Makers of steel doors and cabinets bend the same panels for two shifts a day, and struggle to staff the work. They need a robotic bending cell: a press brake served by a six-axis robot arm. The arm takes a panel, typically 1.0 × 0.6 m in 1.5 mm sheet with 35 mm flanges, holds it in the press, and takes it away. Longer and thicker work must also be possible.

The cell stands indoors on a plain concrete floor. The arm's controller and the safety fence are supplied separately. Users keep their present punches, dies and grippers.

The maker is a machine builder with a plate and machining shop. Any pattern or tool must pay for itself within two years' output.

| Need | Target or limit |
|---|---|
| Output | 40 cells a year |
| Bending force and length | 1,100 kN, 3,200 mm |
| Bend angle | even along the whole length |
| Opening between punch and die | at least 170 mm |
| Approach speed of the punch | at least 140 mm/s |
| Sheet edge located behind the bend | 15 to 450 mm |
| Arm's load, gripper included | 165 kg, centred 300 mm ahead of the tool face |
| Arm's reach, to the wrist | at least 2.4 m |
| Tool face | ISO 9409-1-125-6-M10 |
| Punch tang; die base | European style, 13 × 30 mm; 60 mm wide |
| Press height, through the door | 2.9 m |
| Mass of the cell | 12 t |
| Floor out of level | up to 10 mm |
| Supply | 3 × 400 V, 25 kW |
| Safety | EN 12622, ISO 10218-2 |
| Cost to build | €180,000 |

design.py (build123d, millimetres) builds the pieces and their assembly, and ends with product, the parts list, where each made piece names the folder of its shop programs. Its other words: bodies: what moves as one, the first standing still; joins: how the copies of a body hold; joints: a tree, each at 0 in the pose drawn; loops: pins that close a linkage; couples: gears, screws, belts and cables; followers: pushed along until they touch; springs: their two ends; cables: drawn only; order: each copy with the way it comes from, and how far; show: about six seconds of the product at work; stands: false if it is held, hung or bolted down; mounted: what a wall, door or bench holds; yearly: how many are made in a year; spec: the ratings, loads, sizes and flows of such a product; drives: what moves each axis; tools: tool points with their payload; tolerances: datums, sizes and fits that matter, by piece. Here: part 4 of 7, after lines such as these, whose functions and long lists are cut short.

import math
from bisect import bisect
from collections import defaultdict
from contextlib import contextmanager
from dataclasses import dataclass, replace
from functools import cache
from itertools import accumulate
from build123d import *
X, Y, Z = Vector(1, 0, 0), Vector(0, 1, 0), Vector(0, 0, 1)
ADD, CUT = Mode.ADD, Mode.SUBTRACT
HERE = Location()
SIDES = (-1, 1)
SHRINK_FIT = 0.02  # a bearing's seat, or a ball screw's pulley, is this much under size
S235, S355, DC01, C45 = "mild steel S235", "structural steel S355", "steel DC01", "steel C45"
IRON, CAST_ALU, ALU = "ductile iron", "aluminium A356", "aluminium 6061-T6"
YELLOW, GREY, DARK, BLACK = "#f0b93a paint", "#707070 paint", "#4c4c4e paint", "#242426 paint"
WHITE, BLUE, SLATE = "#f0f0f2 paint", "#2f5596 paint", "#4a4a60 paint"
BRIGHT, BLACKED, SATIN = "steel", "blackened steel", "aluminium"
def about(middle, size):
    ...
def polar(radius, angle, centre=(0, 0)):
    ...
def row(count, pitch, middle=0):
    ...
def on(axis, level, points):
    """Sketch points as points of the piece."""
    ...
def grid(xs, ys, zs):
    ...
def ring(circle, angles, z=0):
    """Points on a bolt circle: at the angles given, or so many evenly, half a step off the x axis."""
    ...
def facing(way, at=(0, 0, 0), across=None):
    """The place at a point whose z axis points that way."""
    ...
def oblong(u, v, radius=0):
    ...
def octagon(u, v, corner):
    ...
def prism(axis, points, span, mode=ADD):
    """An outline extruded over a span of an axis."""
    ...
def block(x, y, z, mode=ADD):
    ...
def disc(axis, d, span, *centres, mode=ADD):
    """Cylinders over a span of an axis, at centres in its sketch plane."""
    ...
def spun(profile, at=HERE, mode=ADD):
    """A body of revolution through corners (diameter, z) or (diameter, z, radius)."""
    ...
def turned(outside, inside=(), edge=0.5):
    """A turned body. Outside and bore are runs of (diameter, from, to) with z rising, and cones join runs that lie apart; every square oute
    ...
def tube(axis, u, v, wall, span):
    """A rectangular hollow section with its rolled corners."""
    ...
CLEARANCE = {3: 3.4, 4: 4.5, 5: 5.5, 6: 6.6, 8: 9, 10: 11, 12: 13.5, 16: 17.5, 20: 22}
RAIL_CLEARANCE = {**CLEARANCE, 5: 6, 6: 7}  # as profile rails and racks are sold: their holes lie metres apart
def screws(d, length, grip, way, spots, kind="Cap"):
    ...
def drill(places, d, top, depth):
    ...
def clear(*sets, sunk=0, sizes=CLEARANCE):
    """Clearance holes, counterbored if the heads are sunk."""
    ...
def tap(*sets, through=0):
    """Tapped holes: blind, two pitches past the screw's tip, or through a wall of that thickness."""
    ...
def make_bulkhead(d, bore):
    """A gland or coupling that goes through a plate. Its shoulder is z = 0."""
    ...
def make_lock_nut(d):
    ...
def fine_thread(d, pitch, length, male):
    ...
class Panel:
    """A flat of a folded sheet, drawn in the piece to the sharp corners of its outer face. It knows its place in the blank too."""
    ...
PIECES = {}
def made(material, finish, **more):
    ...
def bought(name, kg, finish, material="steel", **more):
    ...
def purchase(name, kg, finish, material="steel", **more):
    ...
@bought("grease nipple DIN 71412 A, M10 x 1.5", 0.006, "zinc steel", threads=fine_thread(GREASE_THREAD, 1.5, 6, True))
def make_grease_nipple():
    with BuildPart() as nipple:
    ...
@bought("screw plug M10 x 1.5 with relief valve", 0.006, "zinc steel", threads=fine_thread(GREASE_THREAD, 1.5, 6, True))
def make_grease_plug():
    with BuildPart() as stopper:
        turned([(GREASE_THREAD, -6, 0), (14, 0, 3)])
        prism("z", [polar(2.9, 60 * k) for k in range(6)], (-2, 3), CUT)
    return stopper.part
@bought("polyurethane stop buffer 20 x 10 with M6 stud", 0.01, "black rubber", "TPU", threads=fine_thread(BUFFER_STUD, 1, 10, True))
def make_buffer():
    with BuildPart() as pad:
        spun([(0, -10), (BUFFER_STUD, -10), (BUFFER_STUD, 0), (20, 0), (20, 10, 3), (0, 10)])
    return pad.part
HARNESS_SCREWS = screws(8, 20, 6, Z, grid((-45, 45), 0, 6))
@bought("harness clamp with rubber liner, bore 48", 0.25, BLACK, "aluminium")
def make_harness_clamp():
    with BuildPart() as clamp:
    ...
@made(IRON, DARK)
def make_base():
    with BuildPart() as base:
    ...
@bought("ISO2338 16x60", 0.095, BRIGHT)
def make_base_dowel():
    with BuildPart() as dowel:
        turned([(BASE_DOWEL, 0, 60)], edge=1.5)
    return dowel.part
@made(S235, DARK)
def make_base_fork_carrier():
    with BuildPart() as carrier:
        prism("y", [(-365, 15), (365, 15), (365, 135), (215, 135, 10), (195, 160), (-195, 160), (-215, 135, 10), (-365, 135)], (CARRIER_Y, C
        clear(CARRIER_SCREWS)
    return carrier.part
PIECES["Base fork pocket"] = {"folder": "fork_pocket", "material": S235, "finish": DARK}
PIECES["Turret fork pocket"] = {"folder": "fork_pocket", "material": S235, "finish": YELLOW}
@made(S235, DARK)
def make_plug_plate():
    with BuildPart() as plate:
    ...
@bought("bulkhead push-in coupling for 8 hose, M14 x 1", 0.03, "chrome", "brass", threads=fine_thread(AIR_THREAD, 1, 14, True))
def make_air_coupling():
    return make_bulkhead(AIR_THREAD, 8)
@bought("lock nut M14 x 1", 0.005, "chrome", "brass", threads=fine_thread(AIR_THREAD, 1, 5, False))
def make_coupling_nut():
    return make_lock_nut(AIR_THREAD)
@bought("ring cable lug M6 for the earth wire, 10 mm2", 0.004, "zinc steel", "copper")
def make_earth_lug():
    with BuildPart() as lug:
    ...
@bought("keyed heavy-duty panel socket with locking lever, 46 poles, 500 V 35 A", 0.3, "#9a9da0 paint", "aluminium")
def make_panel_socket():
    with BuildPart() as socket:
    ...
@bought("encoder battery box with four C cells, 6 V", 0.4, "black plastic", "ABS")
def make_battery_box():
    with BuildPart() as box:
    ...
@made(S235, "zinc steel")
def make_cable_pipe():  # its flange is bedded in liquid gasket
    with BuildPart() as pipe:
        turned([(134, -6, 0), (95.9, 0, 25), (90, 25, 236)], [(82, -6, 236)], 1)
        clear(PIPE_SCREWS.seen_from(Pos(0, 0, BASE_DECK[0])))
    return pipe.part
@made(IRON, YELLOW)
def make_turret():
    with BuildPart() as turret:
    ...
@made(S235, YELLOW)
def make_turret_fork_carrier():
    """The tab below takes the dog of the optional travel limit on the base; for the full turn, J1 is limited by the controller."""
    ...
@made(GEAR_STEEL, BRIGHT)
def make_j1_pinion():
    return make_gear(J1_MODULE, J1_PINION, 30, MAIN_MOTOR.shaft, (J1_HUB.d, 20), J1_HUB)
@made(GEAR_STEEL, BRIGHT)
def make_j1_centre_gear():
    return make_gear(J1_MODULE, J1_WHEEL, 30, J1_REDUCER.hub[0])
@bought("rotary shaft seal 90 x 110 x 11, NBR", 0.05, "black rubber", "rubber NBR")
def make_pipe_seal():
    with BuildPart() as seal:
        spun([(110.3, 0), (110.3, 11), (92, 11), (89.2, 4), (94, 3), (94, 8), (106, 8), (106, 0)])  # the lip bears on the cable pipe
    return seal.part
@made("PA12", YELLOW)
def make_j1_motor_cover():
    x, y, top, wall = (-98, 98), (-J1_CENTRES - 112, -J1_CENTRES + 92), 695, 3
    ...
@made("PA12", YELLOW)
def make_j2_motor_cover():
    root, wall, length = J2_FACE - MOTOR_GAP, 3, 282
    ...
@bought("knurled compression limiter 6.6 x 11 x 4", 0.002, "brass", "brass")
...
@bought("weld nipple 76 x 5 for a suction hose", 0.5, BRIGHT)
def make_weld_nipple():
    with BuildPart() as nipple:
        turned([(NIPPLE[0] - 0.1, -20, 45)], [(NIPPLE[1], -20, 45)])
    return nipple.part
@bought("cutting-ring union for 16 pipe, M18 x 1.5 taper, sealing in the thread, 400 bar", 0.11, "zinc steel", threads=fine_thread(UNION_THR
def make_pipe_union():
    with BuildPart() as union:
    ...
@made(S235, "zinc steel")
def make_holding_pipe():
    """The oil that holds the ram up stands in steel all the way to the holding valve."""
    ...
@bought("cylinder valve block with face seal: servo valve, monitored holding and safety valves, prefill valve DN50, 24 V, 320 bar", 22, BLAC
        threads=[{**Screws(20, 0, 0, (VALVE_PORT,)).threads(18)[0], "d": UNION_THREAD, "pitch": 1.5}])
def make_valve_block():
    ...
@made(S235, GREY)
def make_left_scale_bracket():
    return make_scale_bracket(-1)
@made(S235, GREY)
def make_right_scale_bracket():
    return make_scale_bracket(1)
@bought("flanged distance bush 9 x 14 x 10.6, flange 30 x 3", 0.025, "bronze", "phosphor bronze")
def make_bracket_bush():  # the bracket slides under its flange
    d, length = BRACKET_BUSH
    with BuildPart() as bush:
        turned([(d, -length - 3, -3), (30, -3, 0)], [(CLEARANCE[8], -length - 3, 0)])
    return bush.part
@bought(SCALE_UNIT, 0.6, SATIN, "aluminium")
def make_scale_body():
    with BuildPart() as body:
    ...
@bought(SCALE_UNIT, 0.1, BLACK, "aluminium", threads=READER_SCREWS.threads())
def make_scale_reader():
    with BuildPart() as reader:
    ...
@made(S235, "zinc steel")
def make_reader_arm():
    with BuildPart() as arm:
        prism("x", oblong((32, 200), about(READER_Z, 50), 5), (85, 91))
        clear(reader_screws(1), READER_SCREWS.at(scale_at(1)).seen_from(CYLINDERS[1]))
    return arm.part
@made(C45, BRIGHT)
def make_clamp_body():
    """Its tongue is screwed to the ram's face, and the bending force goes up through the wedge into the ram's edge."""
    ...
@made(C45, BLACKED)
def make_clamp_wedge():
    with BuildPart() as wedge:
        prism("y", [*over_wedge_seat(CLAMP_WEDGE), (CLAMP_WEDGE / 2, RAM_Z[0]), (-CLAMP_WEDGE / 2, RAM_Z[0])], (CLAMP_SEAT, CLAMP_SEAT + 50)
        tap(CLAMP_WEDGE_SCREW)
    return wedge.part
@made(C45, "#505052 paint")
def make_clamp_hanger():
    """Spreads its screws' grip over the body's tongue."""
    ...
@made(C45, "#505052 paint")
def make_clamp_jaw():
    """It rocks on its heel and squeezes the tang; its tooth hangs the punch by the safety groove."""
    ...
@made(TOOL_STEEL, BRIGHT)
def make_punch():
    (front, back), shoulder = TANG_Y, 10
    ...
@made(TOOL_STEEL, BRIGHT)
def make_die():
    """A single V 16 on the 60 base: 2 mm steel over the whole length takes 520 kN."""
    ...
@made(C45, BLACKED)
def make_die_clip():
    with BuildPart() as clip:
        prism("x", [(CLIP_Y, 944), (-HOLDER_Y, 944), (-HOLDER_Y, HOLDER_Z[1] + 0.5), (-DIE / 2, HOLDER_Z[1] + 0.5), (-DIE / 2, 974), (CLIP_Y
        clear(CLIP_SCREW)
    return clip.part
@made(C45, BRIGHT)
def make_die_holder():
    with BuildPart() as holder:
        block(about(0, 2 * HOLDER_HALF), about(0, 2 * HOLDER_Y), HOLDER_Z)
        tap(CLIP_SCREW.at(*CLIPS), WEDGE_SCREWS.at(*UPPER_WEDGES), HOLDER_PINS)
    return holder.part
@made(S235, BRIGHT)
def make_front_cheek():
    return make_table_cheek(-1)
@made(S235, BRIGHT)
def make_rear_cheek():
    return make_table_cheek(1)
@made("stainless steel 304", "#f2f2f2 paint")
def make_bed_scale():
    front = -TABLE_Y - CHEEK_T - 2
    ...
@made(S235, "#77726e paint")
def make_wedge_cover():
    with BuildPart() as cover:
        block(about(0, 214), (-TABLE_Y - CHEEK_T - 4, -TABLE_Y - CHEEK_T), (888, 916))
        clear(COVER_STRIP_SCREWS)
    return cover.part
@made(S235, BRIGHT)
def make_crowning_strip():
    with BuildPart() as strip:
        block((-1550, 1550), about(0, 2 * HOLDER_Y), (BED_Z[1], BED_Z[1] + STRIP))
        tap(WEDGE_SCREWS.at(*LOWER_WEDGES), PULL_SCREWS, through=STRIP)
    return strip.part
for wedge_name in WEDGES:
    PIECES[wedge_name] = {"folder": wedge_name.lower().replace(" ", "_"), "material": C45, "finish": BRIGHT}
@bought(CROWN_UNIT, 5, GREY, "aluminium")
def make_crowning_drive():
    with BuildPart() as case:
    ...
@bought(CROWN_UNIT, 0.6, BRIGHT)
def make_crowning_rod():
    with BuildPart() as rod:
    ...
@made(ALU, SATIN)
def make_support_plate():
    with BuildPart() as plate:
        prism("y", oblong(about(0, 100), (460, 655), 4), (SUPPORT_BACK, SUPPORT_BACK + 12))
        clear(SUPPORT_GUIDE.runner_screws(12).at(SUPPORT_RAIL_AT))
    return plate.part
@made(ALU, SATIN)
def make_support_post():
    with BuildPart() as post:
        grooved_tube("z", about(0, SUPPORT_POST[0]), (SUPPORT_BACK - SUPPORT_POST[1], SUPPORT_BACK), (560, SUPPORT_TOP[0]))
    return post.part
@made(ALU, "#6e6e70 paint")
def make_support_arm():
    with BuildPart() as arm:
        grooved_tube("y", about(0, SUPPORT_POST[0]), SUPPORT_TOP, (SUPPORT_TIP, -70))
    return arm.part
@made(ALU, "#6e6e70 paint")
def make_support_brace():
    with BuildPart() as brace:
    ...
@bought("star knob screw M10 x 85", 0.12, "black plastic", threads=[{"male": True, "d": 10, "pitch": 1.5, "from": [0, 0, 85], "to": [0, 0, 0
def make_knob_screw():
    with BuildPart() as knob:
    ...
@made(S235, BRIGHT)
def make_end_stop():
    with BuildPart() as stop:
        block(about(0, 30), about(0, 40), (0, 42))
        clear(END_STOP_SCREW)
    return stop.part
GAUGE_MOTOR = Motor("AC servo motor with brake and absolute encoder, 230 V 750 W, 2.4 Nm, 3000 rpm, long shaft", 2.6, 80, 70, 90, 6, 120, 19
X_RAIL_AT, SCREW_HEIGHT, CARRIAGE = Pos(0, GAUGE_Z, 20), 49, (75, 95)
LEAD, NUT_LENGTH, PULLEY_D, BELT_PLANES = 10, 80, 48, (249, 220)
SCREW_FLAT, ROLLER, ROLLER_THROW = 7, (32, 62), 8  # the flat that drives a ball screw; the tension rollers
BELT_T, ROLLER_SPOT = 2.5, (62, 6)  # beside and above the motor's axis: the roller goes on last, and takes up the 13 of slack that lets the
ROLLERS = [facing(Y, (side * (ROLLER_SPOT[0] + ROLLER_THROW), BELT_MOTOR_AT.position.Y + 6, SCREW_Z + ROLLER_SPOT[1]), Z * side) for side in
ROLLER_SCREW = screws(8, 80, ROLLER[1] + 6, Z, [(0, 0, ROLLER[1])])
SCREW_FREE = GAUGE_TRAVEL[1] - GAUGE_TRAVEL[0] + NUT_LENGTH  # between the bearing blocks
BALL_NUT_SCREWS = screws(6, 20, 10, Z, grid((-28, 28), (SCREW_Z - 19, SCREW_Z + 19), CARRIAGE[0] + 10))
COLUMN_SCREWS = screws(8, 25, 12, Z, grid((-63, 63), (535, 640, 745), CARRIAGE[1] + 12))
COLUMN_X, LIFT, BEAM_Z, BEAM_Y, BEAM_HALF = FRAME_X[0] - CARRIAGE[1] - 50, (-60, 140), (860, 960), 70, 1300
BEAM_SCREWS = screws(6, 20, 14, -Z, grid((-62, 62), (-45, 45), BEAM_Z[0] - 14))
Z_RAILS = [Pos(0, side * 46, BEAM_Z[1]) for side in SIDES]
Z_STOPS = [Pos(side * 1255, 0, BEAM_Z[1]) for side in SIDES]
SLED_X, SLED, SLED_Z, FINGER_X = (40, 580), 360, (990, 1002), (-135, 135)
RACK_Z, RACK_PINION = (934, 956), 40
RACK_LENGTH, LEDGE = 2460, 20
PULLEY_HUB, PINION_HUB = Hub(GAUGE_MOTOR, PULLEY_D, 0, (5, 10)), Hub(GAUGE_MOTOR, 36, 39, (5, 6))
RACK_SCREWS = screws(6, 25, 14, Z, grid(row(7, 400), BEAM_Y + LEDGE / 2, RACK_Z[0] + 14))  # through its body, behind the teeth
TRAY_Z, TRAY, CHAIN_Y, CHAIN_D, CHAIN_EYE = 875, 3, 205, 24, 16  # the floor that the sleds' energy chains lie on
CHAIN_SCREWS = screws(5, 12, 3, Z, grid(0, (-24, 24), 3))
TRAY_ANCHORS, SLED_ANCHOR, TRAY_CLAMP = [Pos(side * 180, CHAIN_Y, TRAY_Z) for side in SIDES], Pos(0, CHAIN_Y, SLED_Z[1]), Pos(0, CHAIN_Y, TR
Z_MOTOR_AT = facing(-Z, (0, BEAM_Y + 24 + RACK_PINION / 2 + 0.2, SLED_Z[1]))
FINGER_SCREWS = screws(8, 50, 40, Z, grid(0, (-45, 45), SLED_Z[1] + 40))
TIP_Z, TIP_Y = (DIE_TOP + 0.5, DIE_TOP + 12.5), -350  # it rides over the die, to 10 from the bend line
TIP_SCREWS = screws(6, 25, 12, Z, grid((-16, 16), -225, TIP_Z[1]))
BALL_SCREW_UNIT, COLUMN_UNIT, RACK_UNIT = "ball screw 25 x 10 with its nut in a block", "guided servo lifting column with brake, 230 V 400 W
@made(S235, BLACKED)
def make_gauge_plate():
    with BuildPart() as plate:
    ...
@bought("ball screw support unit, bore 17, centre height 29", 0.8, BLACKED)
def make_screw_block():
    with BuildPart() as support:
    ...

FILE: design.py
@bought(BALL_SCREW_UNIT, 2.4, BRIGHT)
def make_ball_screw():
    end = SCREW_FREE / 2 - 0.1
    with BuildPart() as screw:
        turned([(17, -405, -end), (25, -end, end), (17, end, end + 40)])
        block((SCREW_FLAT, 9), (-9, 9), (-405, -345), CUT)
    return screw.part


@bought(BALL_SCREW_UNIT, 1.2, BLACKED, threads=BALL_NUT_SCREWS.threads())
def make_ball_nut():
    with BuildPart() as nut:
        block(about(0, NUT_LENGTH), about(SCREW_Z, 52), (23, CARRIAGE[0]))
        disc("x", 25.1, about(0, NUT_LENGTH), (SCREW_Z, SCREW_HEIGHT), mode=CUT)
        tap(BALL_NUT_SCREWS)
    return nut.part


def make_pulley(bore, keyed=None):
    with BuildPart() as pulley:
        turned([(54, -12.5, -11), (PULLEY_D, -11, 11), (54, 11, 12.5)], [(bore, -12.5, 12.5)], 0)
        if keyed:
            keyed.cut((-13, 13))
        else:
            block((SCREW_FLAT, 12), (-6, 6), (-12.5, 12.5))
    return pulley.part


@bought("toothed pulley HTD 5M, 30 teeth, bore 17 with a flat", 0.11, SATIN, "aluminium")
def make_screw_pulley():
    return make_pulley(17 - SHRINK_FIT)


@bought("toothed pulley HTD 5M, 30 teeth, bore 19 with keyway", 0.11, SATIN, "aluminium", threads=PULLEY_HUB.threads())
def make_drive_pulley():
    return make_pulley(PULLEY_HUB.bore, PULLEY_HUB)


def belt_path(inset):
    """Round the motor's pulley on the origin, under the roller, and round the screw's pulley."""
    wheels = [(Vector(0, 0), PULLEY_D / 2 + inset), (Vector(FRAME_X[0] - SCREW_HEIGHT, 0), PULLEY_D / 2 + inset), (Vector(ROLLER_SPOT), inset - BELT_T - ROLLER[0] / 2)]
    runs = []
    for (a, r), (b, s) in zip(wheels, wheels[1:] + wheels[:1]):
        along = (b - a).normalized()
        out = along.rotate(Axis.Z, -math.degrees(math.acos((r - s) / (b - a).length)))
        runs.append((a + out * r, b + out * s))
    with BuildLine() as path:
        for (start, end), (following, _) in zip(runs, runs[1:] + runs[:1]):
            Line(start, end)
            TangentArc(end, following, tangent=end - start)
    return Face(path.wire())


@bought("toothed belt HTD 2765-5M-20", 0.17, "black rubber", "rubber CR")
def make_belt():
    outside, inside = belt_path(BELT_T), belt_path(0)
    with BuildPart() as belt:
        prism("y", outside, (-10, 10))
        prism("y", inside, (-10, 10), CUT)
    return belt.part


@bought("tension roller 32 x 62 on an eccentric hub, 8 throw", 0.25, BRIGHT)
def make_tension_roller():
    with BuildPart() as roller:
        disc("z", ROLLER[0], (2, ROLLER[1] - 2), (0, -ROLLER_THROW))
        disc("z", ROLLER[0] - 4, (0, ROLLER[1]), (0, -ROLLER_THROW))
        disc("z", CLEARANCE[8], (0, ROLLER[1]), mode=CUT)
    return roller.part


@made(S235, DARK)
def make_belt_motor_bracket():
    face, floor = BELT_MOTOR_AT.position.Y + 6, 515
    c = on("y", face, oblong((-85, 85), (floor, SCREW_Z + 55)))
    upright = Panel(6, c, -Y)
    upright.flange(c[0], c[1], Y * (BED_Y + 6 - face)).flange((-85, BED_Y + 6, floor), (85, BED_Y + 6, floor), Z * -70)
    upright.pierce([BELT_MOTOR_AT], GAUGE_MOTOR.pilot + 0.5)
    upright.pierce([p * Pos(0, 0, -9) for p in GAUGE_MOTOR.screws.at(BELT_MOTOR_AT).places], 6)
    upright.clear(BELT_BRACKET_SCREWS)
    upright.pierce(ROLLERS, CLEARANCE[ROLLER_SCREW.d])
    return upright.fold()


@made(S235, BLACKED)
def make_x_carriage():
    with BuildPart() as carriage:
        block(about(0, 150), (515, 765), CARRIAGE)
        clear(X_GUIDE.runner_screws(10).at(X_RAIL_AT), BALL_NUT_SCREWS, sunk=10)
        tap(COLUMN_SCREWS, through=20)
    return carriage.part


COLUMN_AT = facing(Y, (0, 0, CARRIAGE[1] + 50), X)  # in the carriage's frame: z is up from the floor


@bought(COLUMN_UNIT, 16, WHITE, "aluminium")
def make_lifting_column():
    top = BEAM_Z[0] - 14 + LIFT[0]
    with BuildPart() as column:
        prism("z", oblong((-50, 50), (-50, 50), 6), (420, top))
        prism("z", octagon((-35, 35), (-35, 35), 10), (290, 420))  # motor
        block((-75, 75), (38, 50), (520, 760))
        disc("z", 64.1, (760, top), mode=CUT)
        disc("z", 80.1, (760 + LIFT[0] - LIFT[1] - 40, 760), mode=CUT)
        clear(COLUMN_SCREWS.seen_from(COLUMN_AT))
    return column.part


@bought(COLUMN_UNIT, 7, "chrome")
def make_lifting_ram():
    with BuildPart() as ram:
        prism("z", oblong((-75, 75), (-60, 60), 8), (BEAM_Z[0] - 14, BEAM_Z[0]))
        disc("z", 64, (760 - LIFT[1], BEAM_Z[0] - 14))
        disc("z", 80, (720 - LIFT[1], 760 - LIFT[1]))
        clear(BEAM_SCREWS)
    return ram.part


@made(S235, BLACK)
def make_gauge_beam():
    with BuildPart() as beam:
        tube("x", about(0, 2 * BEAM_Y), BEAM_Z, 6, about(0, 2 * BEAM_HALF))
        tap(BEAM_SCREWS.at(*(Pos(side * COLUMN_X, 0, 0) for side in SIDES)), Z_GUIDE.rail_screws.at(*Z_RAILS), END_STOP_SCREW.at(*Z_STOPS), through=6)
    return beam.part


@bought(RACK_UNIT, 9.8, BLACKED)
def make_rack():
    with BuildPart() as rack:
        block(about(0, RACK_LENGTH), (BEAM_Y, BEAM_Y + 24), RACK_Z)
        clear(RACK_SCREWS, sunk=8, sizes=RAIL_CLEARANCE)
    return rack.part


@made(S235, BLACK)
def make_rack_ledge():
    with BuildPart() as ledge:
        block(about(0, RACK_LENGTH), (BEAM_Y, BEAM_Y + LEDGE), (RACK_Z[0] - LEDGE, RACK_Z[0]))
        tap(RACK_SCREWS, through=LEDGE)
    return ledge.part


@made(S235, BLACK)
def make_chain_tray():
    c = on("z", TRAY_Z - TRAY, oblong((-1150, 1150), (BEAM_Y, CHAIN_Y + 50)))
    tray = Panel(TRAY, c, Z)
    tray.flange(c[0], c[1], Z * 30)
    tray.flange(c[3], c[2], Z * 30)
    tray.clear(CHAIN_SCREWS.at(*TRAY_ANCHORS), HARNESS_SCREWS.at(TRAY_CLAMP))
    return tray.fold()


@bought("energy chain end bracket with strain relief, for a chain 24 high", 0.03, "black plastic", "PA6-GF30")
def make_chain_anchor():
    with BuildPart() as anchor:
        block(about(0, 40), about(0, 60), (0, 3))
        block(about(0, 40), about(0, 34), (0, 2 * CHAIN_EYE))
        disc("x", CHAIN_D + 1, about(0, 40), (0, CHAIN_EYE), mode=CUT)
        clear(CHAIN_SCREWS)
    return anchor.part


@bought(RACK_UNIT, 0.24, BRIGHT, threads=PINION_HUB.threads())
def make_rack_pinion():
    teeth = (SLED_Z[1] - RACK_Z[1], SLED_Z[1] - RACK_Z[0])
    span = (2 * PINION_HUB.level - teeth[0], teeth[1])
    with BuildPart() as pinion:
        turned([(PINION_HUB.d, span[0], teeth[0]), (RACK_PINION, *teeth)], [(PINION_HUB.bore, *span)])
        PINION_HUB.cut(span)
    return pinion.part


@made(S235, BLACKED)
def make_finger_sled():
    with BuildPart() as sled:
        prism("z", [(-SLED / 2, -72), (SLED / 2, -72), (SLED / 2, 72), (60, 72, 10), (60, CHAIN_Y + 35, 10), (-60, CHAIN_Y + 35, 10), (-60, 72, 10), (-SLED / 2, 72)], SLED_Z)
        drill([Z_MOTOR_AT * Rot(180, 0, 0)], GAUGE_MOTOR.pilot + 0.5, 0, 12)
        clear(Z_GUIDE.runner_screws(12).at(*Z_RAILS))
        tap(GAUGE_MOTOR.screws.at(Z_MOTOR_AT), FINGER_SCREWS.at(*(Pos(x, 0, 0) for x in FINGER_X)), CHAIN_SCREWS.at(SLED_ANCHOR), through=12)
    return sled.part


@made(C45, "#55555a paint")
def make_gauge_finger():
    with BuildPart() as finger:
        block(about(0, 60), (-250, 72), (SLED_Z[1], SLED_Z[1] + 40))
        block(about(0, 60), (-250, -200), (TIP_Z[0], 1050), CUT)
        clear(FINGER_SCREWS)
        tap(TIP_SCREWS, through=TIP_Z[0] - SLED_Z[1])
    return finger.part


@made(C45, BRIGHT)
def make_finger_tip():
    with BuildPart() as tip:
        block(about(0, 60), (TIP_Y, -200), TIP_Z)
        clear(TIP_SCREWS)
    return tip.part


# ---------------------------------------------------------------- Hydraulic power

TANK_X, TANK_Y, TANK_Z, TANK_WALL, LID = 700, (380, 1070), (1800, 2120), 6, 12
SUCTION = (560, 1870)  # y and z of the prefill lines, well under the oil
LID_Z = TANK_Z[1] + LID
LID_SCREWS = screws(6, 20, LID, Z, grid(row(4, 420), (TANK_Y[0] + 32, TANK_Y[1] - 32), LID_Z))

PUMP_AT, MANIFOLD_AT, FILTER_AT = Pos(200, 780, LID_Z), Pos(-500, 560, LID_Z), Pos(-520, 900, LID_Z)
PUMP_SCREWS = screws(12, 35, 20, Z, grid((-105, 105), (-150, 150), 20))
MANIFOLD_SCREWS = screws(10, 110, 100, Z, grid((-70, 70), (-45, 45), 100))
FILTER_SCREWS = screws(8, 20, 12, Z, ring(130, 4, 12))


def suction_at(side):
    return facing(X * side, (side * (TANK_X + TANK_WALL), *SUCTION))


@made(S235, DARK)
def make_tank_shell():
    floor = Panel(TANK_WALL, on("z", TANK_Z[0], oblong(about(0, 2 * TANK_X), TANK_Y)), Z)
    for side, y in zip(SIDES, TANK_Y):
        wall = floor.flange((-TANK_X, y, TANK_Z[0]), (TANK_X, y, TANK_Z[0]), Z * (TANK_Z[1] - TANK_Z[0]))
        wall.flange((-TANK_X, y, TANK_Z[1]), (TANK_X, y, TANK_Z[1]), Y * -50 * side)
    floor.pierce([p * Pos(0, 0, -LID) for p in LID_SCREWS.places], LID_SCREWS.d)
    return floor.fold()


@made(S235, DARK)
def make_tank_end():
    with BuildPart() as end:
        prism("x", oblong(TANK_Y, TANK_Z, 10), about(0, TANK_WALL))
        disc("x", NIPPLE[0], about(0, TANK_WALL), SUCTION, mode=CUT)
    return end.part


@made(S235, DARK)
def make_tank_lid():
    """It lies above the oil, and is bedded in liquid gasket."""
    with BuildPart() as lid:
        prism("z", oblong(about(0, 2 * (TANK_X + TANK_WALL)), TANK_Y, 10), (TANK_Z[1], LID_Z))
        disc("z", 44, (TANK_Z[1], LID_Z), (-230, 780), tuple(MANIFOLD_AT.position)[:2], mode=CUT)  # suction and return
        disc("z", 92, (TANK_Z[1], LID_Z), tuple(FILTER_AT.position)[:2], mode=CUT)
        clear(LID_SCREWS)
        tap(PUMP_SCREWS.at(PUMP_AT), MANIFOLD_SCREWS.at(MANIFOLD_AT), FILTER_SCREWS.at(FILTER_AT), through=LID)
    return lid.part


@bought("motor and gear pump set, 400 V 11 kW, 20 cm3, 300 bar, with bell housing, coupling and suction pipe", 118, "#33507a paint")
def make_pump_set():
    with BuildPart() as pump:
        spun([(0, -490), (120, -490), (120, -370), (190, -370), (280, -230), (280, -200), (250, -200), (250, 190), (264, 190), (264, 290, 30), (0, 290)], facing(X, (0, 0, 150)))
        block((-130, 130), (-170, 170), (0, 20))
        block((-80, 80), (-90, 90), (20, 60))
        block((-60, 60), (100, 190), (110, 210))  # terminal box
        disc("z", 42, (-260, 120), (-430, 0))
        clear(PUMP_SCREWS)
    return pump.part


@bought("pressure block with proportional relief valve, pilot valve and fine filter, 24 V, 320 bar", 19, BLACKED)
def make_pressure_block():
    with BuildPart() as manifold:
        block((-90, 90), (-60, 60), (0, 100))
        block((-50, 50), (-23, 23), (100, 150))
        disc("y", 40, (-90, 90), (0, 128))
        disc("z", 42, (-200, 0))
        clear(MANIFOLD_SCREWS)
    return manifold.part


@bought("tank-top return filter with filler, breather and level gauge", 2.5, SATIN, "aluminium")
def make_tank_filter():
    with BuildPart() as filter_:
        turned([(90, -220, 0), (150, 0, 12), (100, 12, 90)], edge=2)
        clear(FILTER_SCREWS)
    return filter_.part


# ---------------------------------------------------------------- Hoods and guards

HOOD_X, HOOD_Y, HOOD_Z = (1135, 1533, 1605), (-175, -90), (1615, 1820, 2620)
STAR_PITCH, HINGE_Y, HINGE_Z, FASCIA_T = 150, 556, (450, 1450), 2.5
HOOD_SCREWS = screws(5, 12, 5, X, grid(HOOD_X[2], HOOD_BACK - 24, (-420, 0, 420)), "Button")
HINGE_LEAF_SCREWS = [screws(5, 12, 4, Z, grid((-18, 18), side * 22, 4), "Button") for side in SIDES]


HINGE_BAR, SWITCH_LEAD = (36, 1200, 5), 7


def fascia_screws(side):
    return screws(6, 16, FASCIA_T + 2, X * -side, grid(side * (HOOD_X[0] - FASCIA_T), -105, (2200, 2440)), "Button")


def make_hood(side):
    (inner, edge, outer), (face, cheek), (bottom, knee, top) = (side * x for x in HOOD_X), HOOD_Y, HOOD_Z
    c = on("y", face, oblong((inner, edge), (knee, top)))
    front = Panel(2, c, Y)
    bevel = front.flange(Vector(c[1]) + Z * 6, c[2], [(outer, cheek, top), (outer, cheek, bottom)])
    bevel.flange((outer, cheek, bottom + 12), (outer, cheek, top), Y * (HOOD_BACK - cheek))
    front.flange(c[3], Vector(c[0]) + Z * 6, [(inner, cheek, bottom), (inner, -40, bottom), (inner, -40, top)])
    front.flange(Vector(c[0]) + X * 6 * side, Vector(c[1]) - X * 6 * side, [(outer - 7 * side, cheek, bottom), (inner + 3 * side, cheek, bottom)])
    front.clear(HOOD_SCREWS.at(STAYS[side > 0]), fascia_screws(side))
    return front.fold()


@made(DC01, GREY)
def make_left_hood():
    return make_hood(-1)


@made(DC01, GREY)
def make_right_hood():
    return make_hood(1)


@made(DC01, GREY)
def make_hood_stay():
    inner, outer, half = FRAME_X[1] + HOOK_PLATE + 3, HOOD_X[2] - 2, HOOD_Z[2] - STAY_Z
    c = on("y", HOOD_BACK, oblong((inner, outer), (-half, half)))
    back = Panel(3, c, -Y)
    back.flange(c[0], c[3], Y * 42)
    back.flange(c[1], c[2], Y * -42)
    back.clear(STAY_SCREWS, HOOD_SCREWS)
    return back.fold()


@made(DC01, GREY)
def make_fascia():
    c = on("y", -140, oblong(about(0, 2 * HOOD_X[0]), (2150, 2490)))
    face = Panel(FASCIA_T, c, Y)
    for (a, b), angle in (((c[0], c[1]), -55), ((c[3], c[2]), 50)):
        face.flange(a, b, Vector(0, *polar(105, angle)), 6)
    face.flange(c[0], c[3], Y * 55, 16)
    face.flange(c[1], c[2], Y * 55, 16)
    face.clear(*(fascia_screws(side) for side in SIDES))
    return face.fold()


def hinges_at(side):
    return [facing(X * side, (side * GUARD_X, HINGE_Y, z), Z * -side) for z in HINGE_Z]


def make_guard_door(side):
    x, (front, _), (low, high) = side * GUARD_X, GUARD_Y, GUARD_Z
    c = on("x", x, [(front, low), (HINGE_Y - 2, low), (HINGE_Y - 2, high), (100, high), (front, 1335)])
    door = Panel(2, c, X * -side)
    door.flange(c[4], c[0], X * -24 * side, 6)
    door.flange(c[3], c[4], X * -24 * side, 6)
    for z, count in ((1515, 2), (1365, 3), *((1058 - STAR_PITCH * k, 4) for k in range(4))):
        door.stars((x, 453 - 125 * k, z) for k in range(count))
    door.window(on("x", x, oblong((-20, 0), (520, 585))), 6)  # finger grip
    door.clear(HINGE_LEAF_SCREWS[0].at(*hinges_at(side)))
    return door.fold()


@made(DC01, GREY)
def make_left_guard_door():
    return make_guard_door(-1)


@made(DC01, GREY)
def make_right_guard_door():
    return make_guard_door(1)


def make_guard_wall(side):
    c = on("y", GUARD_Y[1], oblong((side * FRAME_X[1], side * GUARD_X), GUARD_Z))
    wall = Panel(2, c, -Y)
    wall.flange(c[0], c[3], Y * -42)
    wall.flange(c[1], c[2], Y * (HINGE_Y + 2 - GUARD_Y[1]))
    if side < 0:
        wall.stars(grid((-1732, -1582), GUARD_Y[1], row(7, STAR_PITCH, 1050)))
    wall.clear(guard_screws(side), HINGE_LEAF_SCREWS[1].at(*hinges_at(side)))
    wall.pierce([facing(X, (side * GUARD_X, HINGE_Y + 22, z)) for z in HINGE_Z], SWITCH_LEAD)
    return wall.fold()


@made(DC01, DARK)
def make_left_guard_wall():
    return make_guard_wall(-1)


@made(DC01, DARK)
def make_right_guard_wall():
    return make_guard_wall(1)


@made(S235, DARK)
def make_wall_stay():
    """A gusset from the side frame to the guard wall's free edge, where the door hangs."""
    root, back = FRAME_X[1], GUARD_Y[1] - 2
    c = on("z", 0, [(root, 300), (root + 40, 300), (GUARD_X - 15, back - 28), (GUARD_X - 15, back), (root + 20, back), (root + 20, 550), (root, 550)])
    stay = Panel(WALL_STAY, c, Z)
    stay.flange(c[-1], c[0], Z * 50)
    stay.clear(WALL_STAY_SCREWS)
    return stay.fold()


@made(S235, DARK)
def make_hinge_bar():  # spreads a shove on the open door along the sheet
    width, length, thick = HINGE_BAR
    with BuildPart() as bar:
        block(about(0, thick), about(0, width), about(sum(HINGE_Z) / 2, length))
        disc("x", 5, about(0, thick), *((0, z + side * 18) for z in HINGE_Z for side in SIDES), mode=CUT)
        disc("x", SWITCH_LEAD, about(0, thick), *((0, z) for z in HINGE_Z), mode=CUT)
    return bar.part


HINGE_UNIT, KNUCKLE, DOOR_SWING = "torque hinge 60 x 70 with end stop and safety switch", 9, 110


def make_hinge_leaf(side):
    """The pin runs along x. The leaf on the wall has the outer knuckles and the pin."""
    with BuildPart() as leaf:
        block((-30, 30), sorted((side * 9, side * 35)), (0, 4))
        for span in ((-30, -12.1), (12.1, 30)) if side > 0 else ((-12, 12),):
            disc("x", 16, span, (0, KNUCKLE))
            block(span, sorted((side * 2, side * 10)), (0, 5))
        disc("x", 8 if side > 0 else 8.1, (-30, 30), (0, KNUCKLE), mode=ADD if side > 0 else CUT)
        clear(HINGE_LEAF_SCREWS[side > 0])
    return leaf.part


@bought(HINGE_UNIT, 0.09, GREY)
def make_wall_leaf():
    return make_hinge_leaf(1)


@bought(HINGE_UNIT, 0.07, GREY)
def make_door_leaf():
    return make_hinge_leaf(-1)


@made(DC01, GREY)
def make_bed_filler():
    """Closes the gap between bed and door; the door shuts against its flange."""
    x = GUARD_X - 2
    half = [(1545, 200), (BED_HALF + 4, 200), (BED_HALF + 4, 290), (x, 290)]
    filler = Panel(2, on("y", BED_Y + 2, half + [(u, -v) for u, v in half[::-1]]), -Y)
    filler.flange((x, BED_Y + 2, -290), (x, BED_Y + 2, 290), Y * -30)
    filler.clear(FILLER_SCREWS)
    return filler.fold()


@made(DC01, "#333335 paint")
def make_rear_guard():
    c = on("y", 0, oblong(about(0, 670), (TIES[3][1], TIES[2][1] + TIE)))
    guard = Panel(2, c, Y)
    guard.flange(c[0], c[3], Y * 25)
    guard.flange(c[1], c[2], Y * 25)
    guard.stars(grid(row(4, STAR_PITCH), 0, row(5, STAR_PITCH, 885)))
    guard.clear(REAR_GUARD_SCREWS)
    return guard.fold()


# ---------------------------------------------------------------- Cabinet

CABINET_DOOR_SCREWS = screws(5, 12, 4, X, grid(GUARD_X, -203, (-500, 500)), "Button")
CABINET_HOLE, MAINS_HOLE, MAINS_THREAD, DEVICE_FOOT = (1560, 930), (1560, 800), 32, 5
SIGNAL_HOLE, SIGNAL_THREAD = (1680, 850), 20  # the hand-shake with the arm's controller
FLOOR_EARTH = screws(6, 16, 4, -Z, [(1700, 700, CABINET_Z[0] - 3)], "Button")
DOOR_EARTH = screws(6, 12, 3, X, [(GUARD_X, 700, 670)], "Button")
VENTS, VENT = [facing(Y, (1780, CABINET_Y[1], z)) for z in (760, 1590)], 125  # 120 m3/h carry off 550 W at 14 K
VENT_SCREWS = screws(4, 12, 6, Z, grid((-71, 71), (-71, 71), 4))
BREAKER_SPOT, BREAKER_KNOB, KNOB_HEIGHT = (140, 1560), 36, 60
DEVICES = {  # what it is, kg, (width, height, depth), colour, places across and up the plate
    "Pump inverter": ("frequency inverter 3 x 400 V 11 kW 25 A with safe torque off", 6.5, (170, 270, 190), BLACK, [(-90, 1500)]),
    "Main breaker": ("lockable main switch and breaker 3 x 400 V 40 A", 0.9, (80, 130, 90), WHITE, [BREAKER_SPOT]),
    "Contactor": ("contactor 3 x 400 V 40 A, 24 V coil, with mirror contacts", 0.6, (56, 110, 110), BLACK, [(45, 1560)]),
    "Branch breakers": ("row of six circuit breakers 230 V 10 A, for the servo drives and the power supply", 0.7, (108, 90, 70), WHITE, [(90, 1405)]),
    "Servo drive": ("servo drive 230 V 750 W 5 A with safe torque off and brake output", 1.2, (56, 160, 160), BLACK, [(x, 1230) for x in row(5, 72)]),
    "Power supply": ("power supply 230 V to 24 V 20 A", 1.4, (86, 125, 125), SATIN, [(-130, 1030)]),
    "Circuit protector": ("electronic circuit protector 24 V, eight channels set from 1 to 8 A", 0.3, (72, 90, 70), "#9a9da0 paint", [(20, 880)]),
    "Safety relay": ("two-channel safety controller 24 V with valve monitoring", 0.4, (68, 100, 115), YELLOW, [(-35, 1030)]),
    "Valve amplifier": ("CNC input and output module with drive bus and four proportional valve outputs, 24 V 3 A each", 0.9, (140, 110, 70), "#9a9da0 paint", [(95, 1030)]),
    "Terminal strip": ("terminal strip, 48 poles with earth terminals, 500 V 41 A", 0.8, (290, 56, 48), "#9a9da0 paint", [(0, 745)])}
BOARD_AT, BOARD, BOARD_LIFT = PANEL_AT * Pos(-105, 870, 8), (120, 80), 8
BOARD_SCREWS = screws(3, 14, 1.6 + BOARD_LIFT, Z, grid(about(0, BOARD[0] - 10), about(0, BOARD[1] - 10), 1.6))


def device_screws(name):
    return screws(5, 10, DEVICE_FOOT, Z, grid(0, about(0, DEVICES[name][2][1] + 14), DEVICE_FOOT))


def make_device(name):
    width, height, depth = DEVICES[name][2]
    with BuildPart() as device:
        block(about(0, width), about(0, height + 28), (0, DEVICE_FOOT))
        prism("z", oblong(about(0, width), about(0, height), 3), (DEVICE_FOOT, depth))
        if name == "Main breaker":  # its knob comes through the back of the cabinet
            back = CABINET_Y[1] - PANEL_AT.position.Y - BREAKER_SPOT[0]
            disc("x", 12, (width / 2, back - 10), (0, KNOB_HEIGHT))
            disc("x", BREAKER_KNOB, (back - 10, back + 4), (0, KNOB_HEIGHT))
            block((back + 4, back + 16), about(0, BREAKER_KNOB - 4), about(KNOB_HEIGHT, 8))
        block(about(0, width - 16), (6 - height / 2, 24 - height / 2), (depth - 12, depth), CUT)  # keyed plugs
        clear(device_screws(name))
    return device.part

for key, (label, weight, _, colour, _) in DEVICES.items():
    PIECES[key] = purchase(label, weight, colour, "PC")


def make_cabinet_wall(back):
    c = on("y", (CABINET_Y[0] - CABINET_Y[1]) / 2, oblong((FRAME_X[1], GUARD_X - 2), about(0, CABINET_Z[1] - CABINET_Z[0])))
    wall = Panel(2, c, Y)
    wall.flange(c[0], c[3], Y * 34)
    wall.flange(c[1], c[2], Y * 36)
    wall.clear(CABINET_SCREWS, CABINET_DOOR_SCREWS)
    if back:
        for vent in VENTS:
            place = CABINET_WALLS[1].inverse() * vent
            wall.window([(place * Pos(u, v)).position for u, v, _ in oblong(about(0, VENT), about(0, VENT))], 2)
            wall.clear(VENT_SCREWS.at(place))
        wall.pierce([CABINET_WALLS[1].inverse() * facing(Y, (PANEL_AT.position.X + KNOB_HEIGHT, CABINET_Y[1], BREAKER_SPOT[1]))], BREAKER_KNOB + 1)
    return wall.fold()


@made(DC01, WHITE)
def make_cabinet_front():
    return make_cabinet_wall(False)


@made(DC01, WHITE)
def make_cabinet_back():
    return make_cabinet_wall(True)


def make_cabinet_end(entry):
    with BuildPart() as end:
        block((FRAME_X[1], GUARD_X), CABINET_Y, (0, 3))
        if entry:
            disc("z", MAINS_THREAD + 0.5, (0, 3), MAINS_HOLE, mode=CUT)
            disc("z", SIGNAL_THREAD + 0.5, (0, 3), SIGNAL_HOLE, CABINET_HOLE, mode=CUT)
            clear(FLOOR_EARTH.at(Pos(0, 0, 3 - CABINET_Z[0])))
    return end.part


@made(DC01, WHITE)
def make_cabinet_roof():
    return make_cabinet_end(False)


@made(DC01, WHITE)
def make_cabinet_floor():
    return make_cabinet_end(True)


@made(DC01, WHITE)
def make_cabinet_door():
    with BuildPart() as door:
        prism("x", oblong(CABINET_Y, (CABINET_Z[0] + 1, CABINET_Z[1] - 1), 3), (GUARD_X - 2, GUARD_X))
        clear(CABINET_DOOR_SCREWS.at(*CABINET_WALLS), DOOR_EARTH)
    return door.part


def make_vent(depth):
    with BuildPart() as vent:
        prism("z", oblong(about(0, 156), about(0, 156), 5), (0, 4))
        block(about(0, VENT - 2), about(0, VENT - 2), (-depth, 12))
        block(about(0, VENT - 10), about(0, VENT - 10), (-depth, 9), CUT)
        for y in row(11, 10):
            block(about(0, VENT - 14), about(y, 6), (9, 12), CUT)  # louvres
        clear(VENT_SCREWS)
    return vent.part


@bought("filter fan 24 V 12 W, 120 m3/h, for a 125 cut-out", 0.6, WHITE, "ABS")
def make_filter_fan():
    return make_vent(60)


@bought("outlet filter for a 125 cut-out", 0.15, WHITE, "ABS")
def make_outlet_filter():
    return make_vent(20)


@bought("cable gland M32 x 1.5 with cord grip", 0.04, "#9a9da0 plastic", "PA6", threads=fine_thread(MAINS_THREAD, 1.5, 14, True))
def make_cable_gland():
    return make_bulkhead(MAINS_THREAD, 20)


@bought("lock nut M32 x 1.5", 0.005, "#9a9da0 plastic", "PA6", threads=fine_thread(MAINS_THREAD, 1.5, 5, False))
def make_gland_nut():
    return make_lock_nut(MAINS_THREAD)


@bought("cable gland M20 x 1.5 with cord grip", 0.015, "#9a9da0 plastic", "PA6", threads=fine_thread(SIGNAL_THREAD, 1.5, 14, True))
def make_small_cable_gland():
    return make_bulkhead(SIGNAL_THREAD, 12)


@bought("lock nut M20 x 1.5", 0.003, "#9a9da0 plastic", "PA6", threads=fine_thread(SIGNAL_THREAD, 1.5, 5, False))
def make_small_gland_nut():
    return make_lock_nut(SIGNAL_THREAD)


def make_sleeve(hole, length):
    with BuildPart() as sleeve:
        turned([(hole + 0.6, -length, 0), (hole + 10, 0, 3)], [(hole - 8, -length, 3)])
    return sleeve.part


@bought("rubber cable sleeve 80 x 68, EPDM", 0.08, "black rubber", "rubber EPDM")
def make_cable_sleeve():
    return make_sleeve(CABLE_BORE, 68)


@bought("rubber cable sleeve 25 x 62, EPDM", 0.02, "black rubber", "rubber EPDM")
def make_small_cable_sleeve():
    return make_sleeve(PENDANT_BORE, 62)


@made("aluminium 5052-H32", SATIN)
def make_mounting_plate():
    with BuildPart() as plate:
        prism("z", oblong(about(0, 376), (655, 1695), 5), (-6, 0))
        disc("z", CABLE_BORE, (-6, 0), (CABLE_WAY[0] - PANEL_AT.position.Y, CABLE_WAY[1]), mode=CUT)
        clear(PANEL_SCREWS, MAIN_EARTH)
        tap(*(device_screws(name).at(*(Pos(*p) for p in DEVICES[name][4])) for name in DEVICES), BOARD_SCREWS.at(BOARD_AT).seen_from(PANEL_AT), through=6)
    return plate.part


@made("FR4", "green")
def make_relay_board():
    """Four relays pass the hand-shake from the press to the arm's controller: pinch point, bend complete, ram up and ready."""
    with BuildPart() as board:
        block(about(0, BOARD[0]), about(0, BOARD[1]), (0, 1.6))
        disc("z", 3.2, (0, 1.6), *(tuple(place.position)[:2] for place in BOARD_SCREWS.places), mode=CUT)
    return board.part


@bought("nylon spacer 3.2 x 7 x 8", 0.001, "white plastic", "PA6")
def make_board_spacer():
    with BuildPart() as spacer:
        turned([(7, -BOARD_LIFT, 0)], [(3.2, -BOARD_LIFT, 0)], 0)
    return spacer.part


# ---------------------------------------------------------------- The control on its arm: x runs along the arm from the swivel

PENDANT_TURN, PENDANT_REACH, PENDANT_SWING = -77, 1300, 110
PENDANT = SWIVEL_AT * Rot(0, 0, PENDANT_TURN)
BOOM, BOOM_WALL, DROP_Z = (60, 80), 4, (-335, -135)
BOOM_SPAN, BOOM_PLUG = (70, PENDANT_REACH - 55), 90
PLUG_SIZE = [about(0, size - 2 * BOOM_WALL - 0.4) for size in BOOM]
BOOM_SCREWS = screws(6, 12, BOOM_WALL, -Z, grid((BOOM_SPAN[0] + 20, BOOM_SPAN[1] - 20), 0, -BOOM[1] / 2), "Button")
DROP_SCREWS = screws(6, 12, BOOM_WALL, -X, grid(PENDANT_REACH - BOOM[1] / 2, 0, (DROP_Z[0] + 20, DROP_Z[1] - 20)), "Button")
SCREEN_TILT, CASE = 10, (395, 385, 95)
SCREEN = Pos(0, 0, DROP_Z[0] - 62) * PENDANT * Pos(PENDANT_REACH, 0, 0) * Rot(0, 0, -PENDANT_TURN) * Rot(-SCREEN_TILT, 0, 0)  # the middle of the case's top
CASE_SCREWS = screws(6, 20, 11, Z, grid((-52, 52), (-20, 20), 8))
CONTROL_AT = facing(-Y, (0, -CASE[2] / 2, -CASE[1] / 2))
CONTROL_SCREWS = screws(4, 16, 9, Z, grid((-158, 158), (-136, 136), 6))
HANDLE_SCREWS = [screws(5, 35, 25, X * side, grid(side * (CASE[0] / 2 + 22), -15, (-60, -320))) for side in SIDES]
SWIVEL_UNIT = "support arm wall joint 60 x 80 with friction and end stops"


def lies_in(screw_set, k):
    return replace(screw_set, places=screw_set.places[k:k + 1], grip=BOOM_WALL + 0.2)


@made(DC01, GREY)
def make_cable_box():
    """Covers the control's cable from the side frame up into the swivel."""
    c, foot = on("x", DUCT_X, oblong(DUCT_Y, DUCT_Z)), FRAME_X[1] + 2
    inward = X * (foot - DUCT_X)
    box = Panel(2, c, -X)
    for side, edge in zip(SIDES, ((c[0], c[3]), (c[1], c[2]))):
        wall = box.flange(*edge, inward, 5)
        wall.flange(*((foot, DUCT_Y[side > 0], z) for z in (DUCT_Z[0] + 5, DUCT_Z[1] - 5)), Y * side * DUCT_FOOT)
    box.flange(c[3], c[2], inward, 5)
    box.pierce([Pos(SWIVEL_AT.position.X, SWIVEL_AT.position.Y, DUCT_Z[1])], 40)
    box.clear(DUCT_SCREWS)
    return box.fold()


@bought(SWIVEL_UNIT, 1.6, SLATE, "aluminium")
def make_swivel_bracket():
    wall = FRAME_X[1] - SWIVEL_AT.position.X
    with BuildPart() as bracket:
        block((wall, wall + 14), (-76, 76), (-62, 62))
        for span in ((-62, -44.2), (44.2, 62)):
            prism("z", [(wall + 14, -44), (44, -44, 43), (44, 44, 43), (wall + 14, 44)], span)
        disc("z", 50.1, (-62, 56), mode=CUT)
        disc("z", 36, (-62, 0), mode=CUT)
        clear(SWIVEL_SCREWS)
    return bracket.part


@bought(SWIVEL_UNIT, 1.0, SLATE, "aluminium", threads=lies_in(BOOM_SCREWS, 0).threads(9))
def make_swivel_knuckle():
    with BuildPart() as knuckle:
        disc("z", 84, (-44, 44))
        disc("z", 50, (-62, 55))
        block((0, BOOM_SPAN[0]), about(0, BOOM[0] + 4), about(0, BOOM[1] + 4))
        prism("x", oblong(*PLUG_SIZE, 5), (BOOM_SPAN[0], BOOM_SPAN[0] + BOOM_PLUG))
        disc("z", 36, (-62, 18), mode=CUT)
        disc("x", 36, (0, BOOM_SPAN[0] + BOOM_PLUG), mode=CUT)
        tap(lies_in(BOOM_SCREWS, 0), through=9)
    return knuckle.part


@made(ALU, "#e4e4e6 paint")
def make_pendant_boom():
    with BuildPart() as boom:
        tube("x", about(0, BOOM[0]), about(0, BOOM[1]), BOOM_WALL, BOOM_SPAN)
        clear(BOOM_SCREWS)
    return boom.part


@bought("support arm elbow 60 x 80", 1.5, SLATE, "aluminium", threads=lies_in(BOOM_SCREWS, 1).threads(9) + lies_in(DROP_SCREWS, 1).threads(9))
def make_pendant_elbow():
    near, far = PENDANT_REACH - 44, PENDANT_REACH + 44
    with BuildPart() as elbow:
        prism("y", [(BOOM_SPAN[1], 44), (far, 44, 50), (far, DROP_Z[1]), (near, DROP_Z[1]), (near, -44, 8), (BOOM_SPAN[1], -44)], about(0, BOOM[0] + 8))
        prism("x", oblong(*PLUG_SIZE, 5), (BOOM_SPAN[1] - BOOM_PLUG, BOOM_SPAN[1]))
        prism("z", oblong(about(PENDANT_REACH, 71.6), PLUG_SIZE[0], 5), (DROP_Z[1] - 40, DROP_Z[1]))
        disc("x", 36, (BOOM_SPAN[1] - BOOM_PLUG, PENDANT_REACH), mode=CUT)
        disc("z", 36, (DROP_Z[1] - 40, 18), (PENDANT_REACH, 0), mode=CUT)
        tap(lies_in(BOOM_SCREWS, 1), lies_in(DROP_SCREWS, 1), through=9)
    return elbow.part


@made(ALU, WHITE)
def make_pendant_drop():
    with BuildPart() as drop:
        tube("z", about(PENDANT_REACH, BOOM[1]), about(0, BOOM[0]), BOOM_WALL, DROP_Z)
        clear(DROP_SCREWS)
    return drop.part


@bought("support arm housing coupling 60 x 80, 10 degrees", 0.9, SLATE, "aluminium", threads=lies_in(DROP_SCREWS, 0).threads(9))
def make_pendant_coupling():
    case = PENDANT.inverse() * SCREEN
    with BuildPart() as coupling:
        prism("z", oblong(about(PENDANT_REACH, 90), about(0, 72), 14), (DROP_Z[0] - 50, DROP_Z[0]))
        prism("z", oblong(about(PENDANT_REACH, 71.6), PLUG_SIZE[0], 5), (DROP_Z[0], DROP_Z[0] + 40))
        add(Solid.make_box(124, 76, 8, Plane((-62, -38, 0))).moved(case))
        add(Solid.make_cylinder(32, 22, Plane((0, 0, 1))).moved(case))
        disc("z", 36, (DROP_Z[0] - 80, DROP_Z[0] + 40), (PENDANT_REACH, 0), mode=CUT)
        clear(CASE_SCREWS.at(case))
        tap(lies_in(DROP_SCREWS, 0), through=9)
    return coupling.part


@made(S235, BLACK)
def make_screen_case():
    width, height, depth = CASE
    c = on("y", -depth / 2, oblong(about(0, width), (-height, 0)))
    face = Panel(3, c, Y)
    for a, b in zip(c, c[1:] + c[:1]):
        face.flange(a, b, Y * depth, 8)
    face.window(on("y", -depth / 2, oblong(about(0, 296), about(-height / 2, 252))), 3)
    face.pierce([HERE], 40)
    for s in (CASE_SCREWS, CONTROL_SCREWS.at(CONTROL_AT), *HANDLE_SCREWS):
        face.pierce([p * Pos(0, 0, -s.grip) for p in s.places], CLEARANCE[s.d])
    return face.fold()


@made(S235, BLACK)
def make_screen_back():
    with BuildPart() as back:
        prism("y", oblong(about(0, CASE[0]), (-CASE[1], 0), 8), (CASE[2] / 2, CASE[2] / 2 + 3))
    return back.part


CONTROL_UNIT = "press brake CNC with 15 inch touchscreen, 24 V 60 W"


@bought(CONTROL_UNIT, 4.2, "black plastic", "PC")
def make_control():
    with BuildPart() as control:
        prism("z", oblong(about(0, 334), about(0, 290), 5), (0, 6))
        block(about(0, 292), about(0, 248), (-60, 0))
        block(about(0, 249), about(-8, 169), (4, 6), CUT)
        clear(CONTROL_SCREWS)
    return control.part


@bought(CONTROL_UNIT, 0.2, "#d6e6f2 plastic", "glass")
def make_touchscreen():
    with BuildPart() as screen:
        block(about(0, 246), about(-8, 166), (4, 6))
    return screen.part


@made(ALU, "#8d9073 paint")
def make_screen_handle():
    inner, outer, low = CASE[0] / 2, CASE[0] / 2 + 22, -CASE[1] - 112
    with BuildPart() as handle:
        prism("y", [(-outer, 0), (-outer, low, 14), (outer, low, 14), (outer, 0), (inner, 0), (inner, low + 28, 10), (-inner, low + 28, 10), (-inner, 0)], (-25, -5))
        clear(*HANDLE_SCREWS)
    return handle.part


# ---------------------------------------------------------------- Laser guard on both ends of the ram

LASER_POST, LASER_POST_Z = (60, 40), (1165, 1880)
LASER_CLAMP, LENS_Z, LASER_SETTING = (92, 104), 1130, 100  # the posts slide up in their clamps until the beam lies under the punch tip
POST_SCREWS = screws(8, 70, 52, -Y, grid(about(0, LASER_POST[0] + 8.4), RAM_Y - 52, (LASER_Z - 25, LASER_Z + 25)))
POST_PINS = [facing(-Y, (0, RAM_Y, z)) for z in (LASER_Z + LASER_CLAMP[1] / 2 + 4.2, LASER_Z - LASER_CLAMP[1] / 2 - 4.2 - LASER_SETTING)]
POST_GROMMET = facing(Y, (0, RAM_Y - 3, 1600))
LASER_HEAD_SCREW = screws(6, 12, 3, Y, [(0, RAM_Y, LASER_POST_Z[0] + 20)], "Button")
LASER_POSTS = [Pos(side * LASER_X, 0, 0) for side in SIDES]


@made(S235, BLUE)
def make_laser_arm():
    with BuildPart() as arm:
        prism("y", oblong((1485, LASER_X + LASER_CLAMP[0] / 2), (-48, 48), 8), (RAM_Y, RAM_Y + 20))
        clear(LASER_ARM_SCREWS)
        tap(POST_SCREWS.at(LASER_POSTS[1]).seen_from(LASER_ARMS[1]), through=20)
    return arm.part


@made(ALU, "#e4e4e6 paint")
def make_laser_post():
    with BuildPart() as post:
        tube("z", about(0, LASER_POST[0]), (RAM_Y - LASER_POST[1], RAM_Y), 3, LASER_POST_Z)
        clear(LASER_HEAD_SCREW)
        drill(POST_PINS, 8.1, LASER_POST[1], LASER_POST[1])
        drill([POST_GROMMET], 22, 3, 3)  # cable way
    return post.part


@bought("spring pin 8 x 50", 0.012, BLACKED)
def make_stop_pin():
    with BuildPart() as pin:
        turned([(8.18, 0, 50)], [(5, 0, 50)])
    return pin.part


@made(S235, BLUE)
def make_laser_clamp():
    with BuildPart() as clamp:
        prism("y", oblong(about(0, LASER_CLAMP[0]), about(LASER_Z, LASER_CLAMP[1]), 6), (RAM_Y - 52, RAM_Y - LASER_POST[1]))
        clear(POST_SCREWS)
    return clamp.part


@bought("press brake laser guard head, sender or receiver, 24 V 10 W", 1.3, BLUE, "aluminium", threads=replace(LASER_HEAD_SCREW, grip=3.2).threads(11))
def make_laser_head():
    y = RAM_Y - LASER_POST[1] / 2
    with BuildPart() as head:
        prism("x", oblong(about(y, 90), (1087, LASER_POST_Z[0]), 10), (-75, 75))
        prism("z", oblong(about(0, 53.6), about(y, 33.6), 4), (LASER_POST_Z[0], LASER_POST_Z[0] + 36))
        for side in SIDES:
            disc("x", 44, (side * 72, side * 75), (0, LENS_Z), mode=CUT)  # lens, on the bend line
        tap(replace(LASER_HEAD_SCREW, grip=3.2), through=11)
    return head.part


# ---------------------------------------------------------------- Pedal stand

STAND_AT, STAND_BASE, STAND_HOOD, PILLAR, PILLAR_X = Pos(2342, 25, 0), 8, 165, (40, 130), 112
DESK_SLOPE, DESK_Z, PILLAR_Y, PILLAR_WAY = 17, 836, -20, 760
DESK = Pos(0, PILLAR_Y, DESK_Z) * Rot(DESK_SLOPE, 0, 0)
PEDALS = [Pos(x, -30, STAND_BASE) for x in (-70, 70)]
PEDAL_SCREWS = screws(5, 12, 4, Z, grid((-30, 30), -102, 4), "Button")
BUTTONS = {"Stop button": DESK * Pos(42, -10, 2), "Reset button": DESK * Pos(-42, -10, 2)}
PEDAL_UNIT, TREADLE_HINGE, TREADLE_TRAVEL = "three-position safety foot switch, 24 V 2 A", (0, 70, 44), 8
RING_THREAD = {"d": 22, "pitch": 1.5}
HOOD_GLAND, HOOD_GROMMET = facing(Y, (0, 90, 60)), facing(-Z, (PILLAR_X, PILLAR_Y, STAND_HOOD))
DESK_END, DESK_SKIRT, DESK_REACH, CRUSH_TUBE = 5, (712, 750), 58, 8
DESK_SPOTS = ((PILLAR_Y - 42, 745), (PILLAR_Y - 42, 805), (PILLAR_Y + 42, 765), (PILLAR_Y + 42, 830))
DESK_SCREWS = [screws(5, 45, PILLAR[0], X * side, [(side * (PILLAR_X + PILLAR[0] / 2), *spot) for spot in DESK_SPOTS]) for side in SIDES]
PILLAR_GROMMET = facing(-X, (3 - PILLAR[0] / 2, PILLAR_Y, PILLAR_WAY))


@made(S235, DARK)
def make_stand_base():
    with BuildPart() as base:
        prism("z", oblong(about(0, 365), about(0, 295), 6), (0, STAND_BASE))
        tap(PEDAL_SCREWS.at(*PEDALS), through=STAND_BASE)
    return base.part


@made(S235, DARK)
def make_pedal_hood():
    c = on("z", STAND_HOOD, oblong((-146, 146), (-125, 90)))
    roof, down = Panel(3, c, -Z), Z * (STAND_BASE - STAND_HOOD)
    roof.flange(c[0], c[3], down, 8)
    roof.flange(c[1], c[2], down, 8)
    roof.flange(c[3], c[2], down, 8)
    roof.pierce([HOOD_GLAND], SIGNAL_THREAD + 0.5)
    roof.pierce([HOOD_GROMMET], 22)
    return roof.fold()


@made(S235, WHITE)
def make_stand_pillar():
    with BuildPart() as pillar:
        tube("z", about(0, PILLAR[0]), about(PILLAR_Y, PILLAR[1]), 3, (STAND_HOOD, DESK_Z + 30))
        split(bisect_by=Plane(DESK), keep=Keep.BOTTOM)
        disc("x", 22, (-PILLAR[0] / 2, 0), (PILLAR_Y, PILLAR_WAY), mode=CUT)  # cable way
        disc("x", CRUSH_TUBE + 0.1, about(0, PILLAR[0]), *DESK_SPOTS, mode=CUT)
    return pillar.part


@bought("steel spacer sleeve 5.5 x 8 x 40", 0.008, WHITE, S235)
def make_crush_tube():  # takes the pull of a desk screw across the pillar
    with BuildPart() as sleeve:
        turned([(CRUSH_TUBE, -PILLAR[0], 0)], [(CLEARANCE[5], -PILLAR[0], 0)], 0)
    return sleeve.part


@made(S235, WHITE)
def make_pillar_cap():
    with BuildPart() as cap:
        prism("z", oblong(about(0, PILLAR[0]), about(0, 136), 5), (0, 3))
    return cap.part


@made(DC01, DARK)
def make_stand_desk():
    half, reach = PILLAR_X - PILLAR[0] / 2, DESK_REACH / math.cos(math.radians(DESK_SLOPE))
    c = [(DESK * Pos(x, y, 2)).position for x, y, _ in oblong((-half, half), (-reach, reach))]
    desk = Panel(2, c, -Plane(DESK).z_dir)
    desk.flange(c[0], c[1], Z * (DESK_SKIRT[0] - c[0].Z))
    desk.flange(c[3], c[2], Z * (DESK_SKIRT[1] - c[3].Z))
    desk.pierce(BUTTONS.values(), 22.4)
    return desk.fold()


@made(S235, DARK)
def make_desk_end():
    slope = math.radians(DESK_SLOPE)
    front, back = about(PILLAR_Y - 2 * math.sin(slope), 2 * DESK_REACH - 4)
    top = [(y, DESK_Z + (y - PILLAR_Y) * math.tan(slope), 6) for y in (back, front)]
    with BuildPart() as end:
        prism("x", [(front, DESK_SKIRT[0]), (back, DESK_SKIRT[1]), *top], about(0, DESK_END))
        disc("x", 32, about(0, DESK_END), (PILLAR_Y, PILLAR_WAY), mode=CUT)
        disc("x", 5, about(0, DESK_END), *DESK_SPOTS, mode=CUT)
    return end.part


def make_panel_button(d, height):
    with BuildPart() as button:
        spun([(0, -45), (19, -45), (19, -14), (22, -14), (22, 0), (30, 0), (30, 8), (d - 8, 8), (d - 8, height - 12), (d, height - 12), (d, height, 5), (0, height)])
    return button.part


BUTTON_THREAD = [{"male": True, **RING_THREAD, "from": [0, 0, 0], "to": [0, 0, -14]}]


@bought("emergency stop button 22 mm, two break contacts, 24 V 6 A", 0.04, "#d8261e plastic", "PA6", threads=BUTTON_THREAD)
def make_stop_button():
    return make_panel_button(42, 38)


@bought("push button 22 mm, one make contact, 24 V 6 A", 0.025, "#f0d6d6 plastic", "PA6", threads=BUTTON_THREAD)
def make_reset_button():
    return make_panel_button(28, 22)


@bought("ring nut M22 x 1.5", 0.003, "black plastic", "PA6", threads=[{"male": False, **RING_THREAD, "from": [0, 0, -2], "to": [0, 0, -9]}])
def make_ring_nut():
    with BuildPart() as nut:
        turned([(30, -9, -2)], [(22, -9, -2)], 0)
    return nut.part


@bought(PEDAL_UNIT, 0.7, "#3f9a74 paint", "aluminium")
def make_pedal_base():
    with BuildPart() as base:
        prism("z", oblong((-45, 45), (-90, 92), 8), (0, 20))
        block((-37, 37), (-112, -90), (0, 4))
        for side in SIDES:
            block(sorted((side * 38.2, side * 45)), (52, 84), (20, 56))
        disc("x", 8, (-45, 45), TREADLE_HINGE[1:])
        clear(PEDAL_SCREWS)
    return base.part


@bought(PEDAL_UNIT, 0.3, "#3f9a74 paint", "aluminium")
def make_treadle():
    with BuildPart() as treadle:
        prism("x", [(-88, 42), (82, 34, 6), (82, 56, 6), (0, 56), (-88, 52)], (-38, 38))
        disc("x", 8.1, (-38, 38), TREADLE_HINGE[1:], mode=CUT)
    return treadle.part
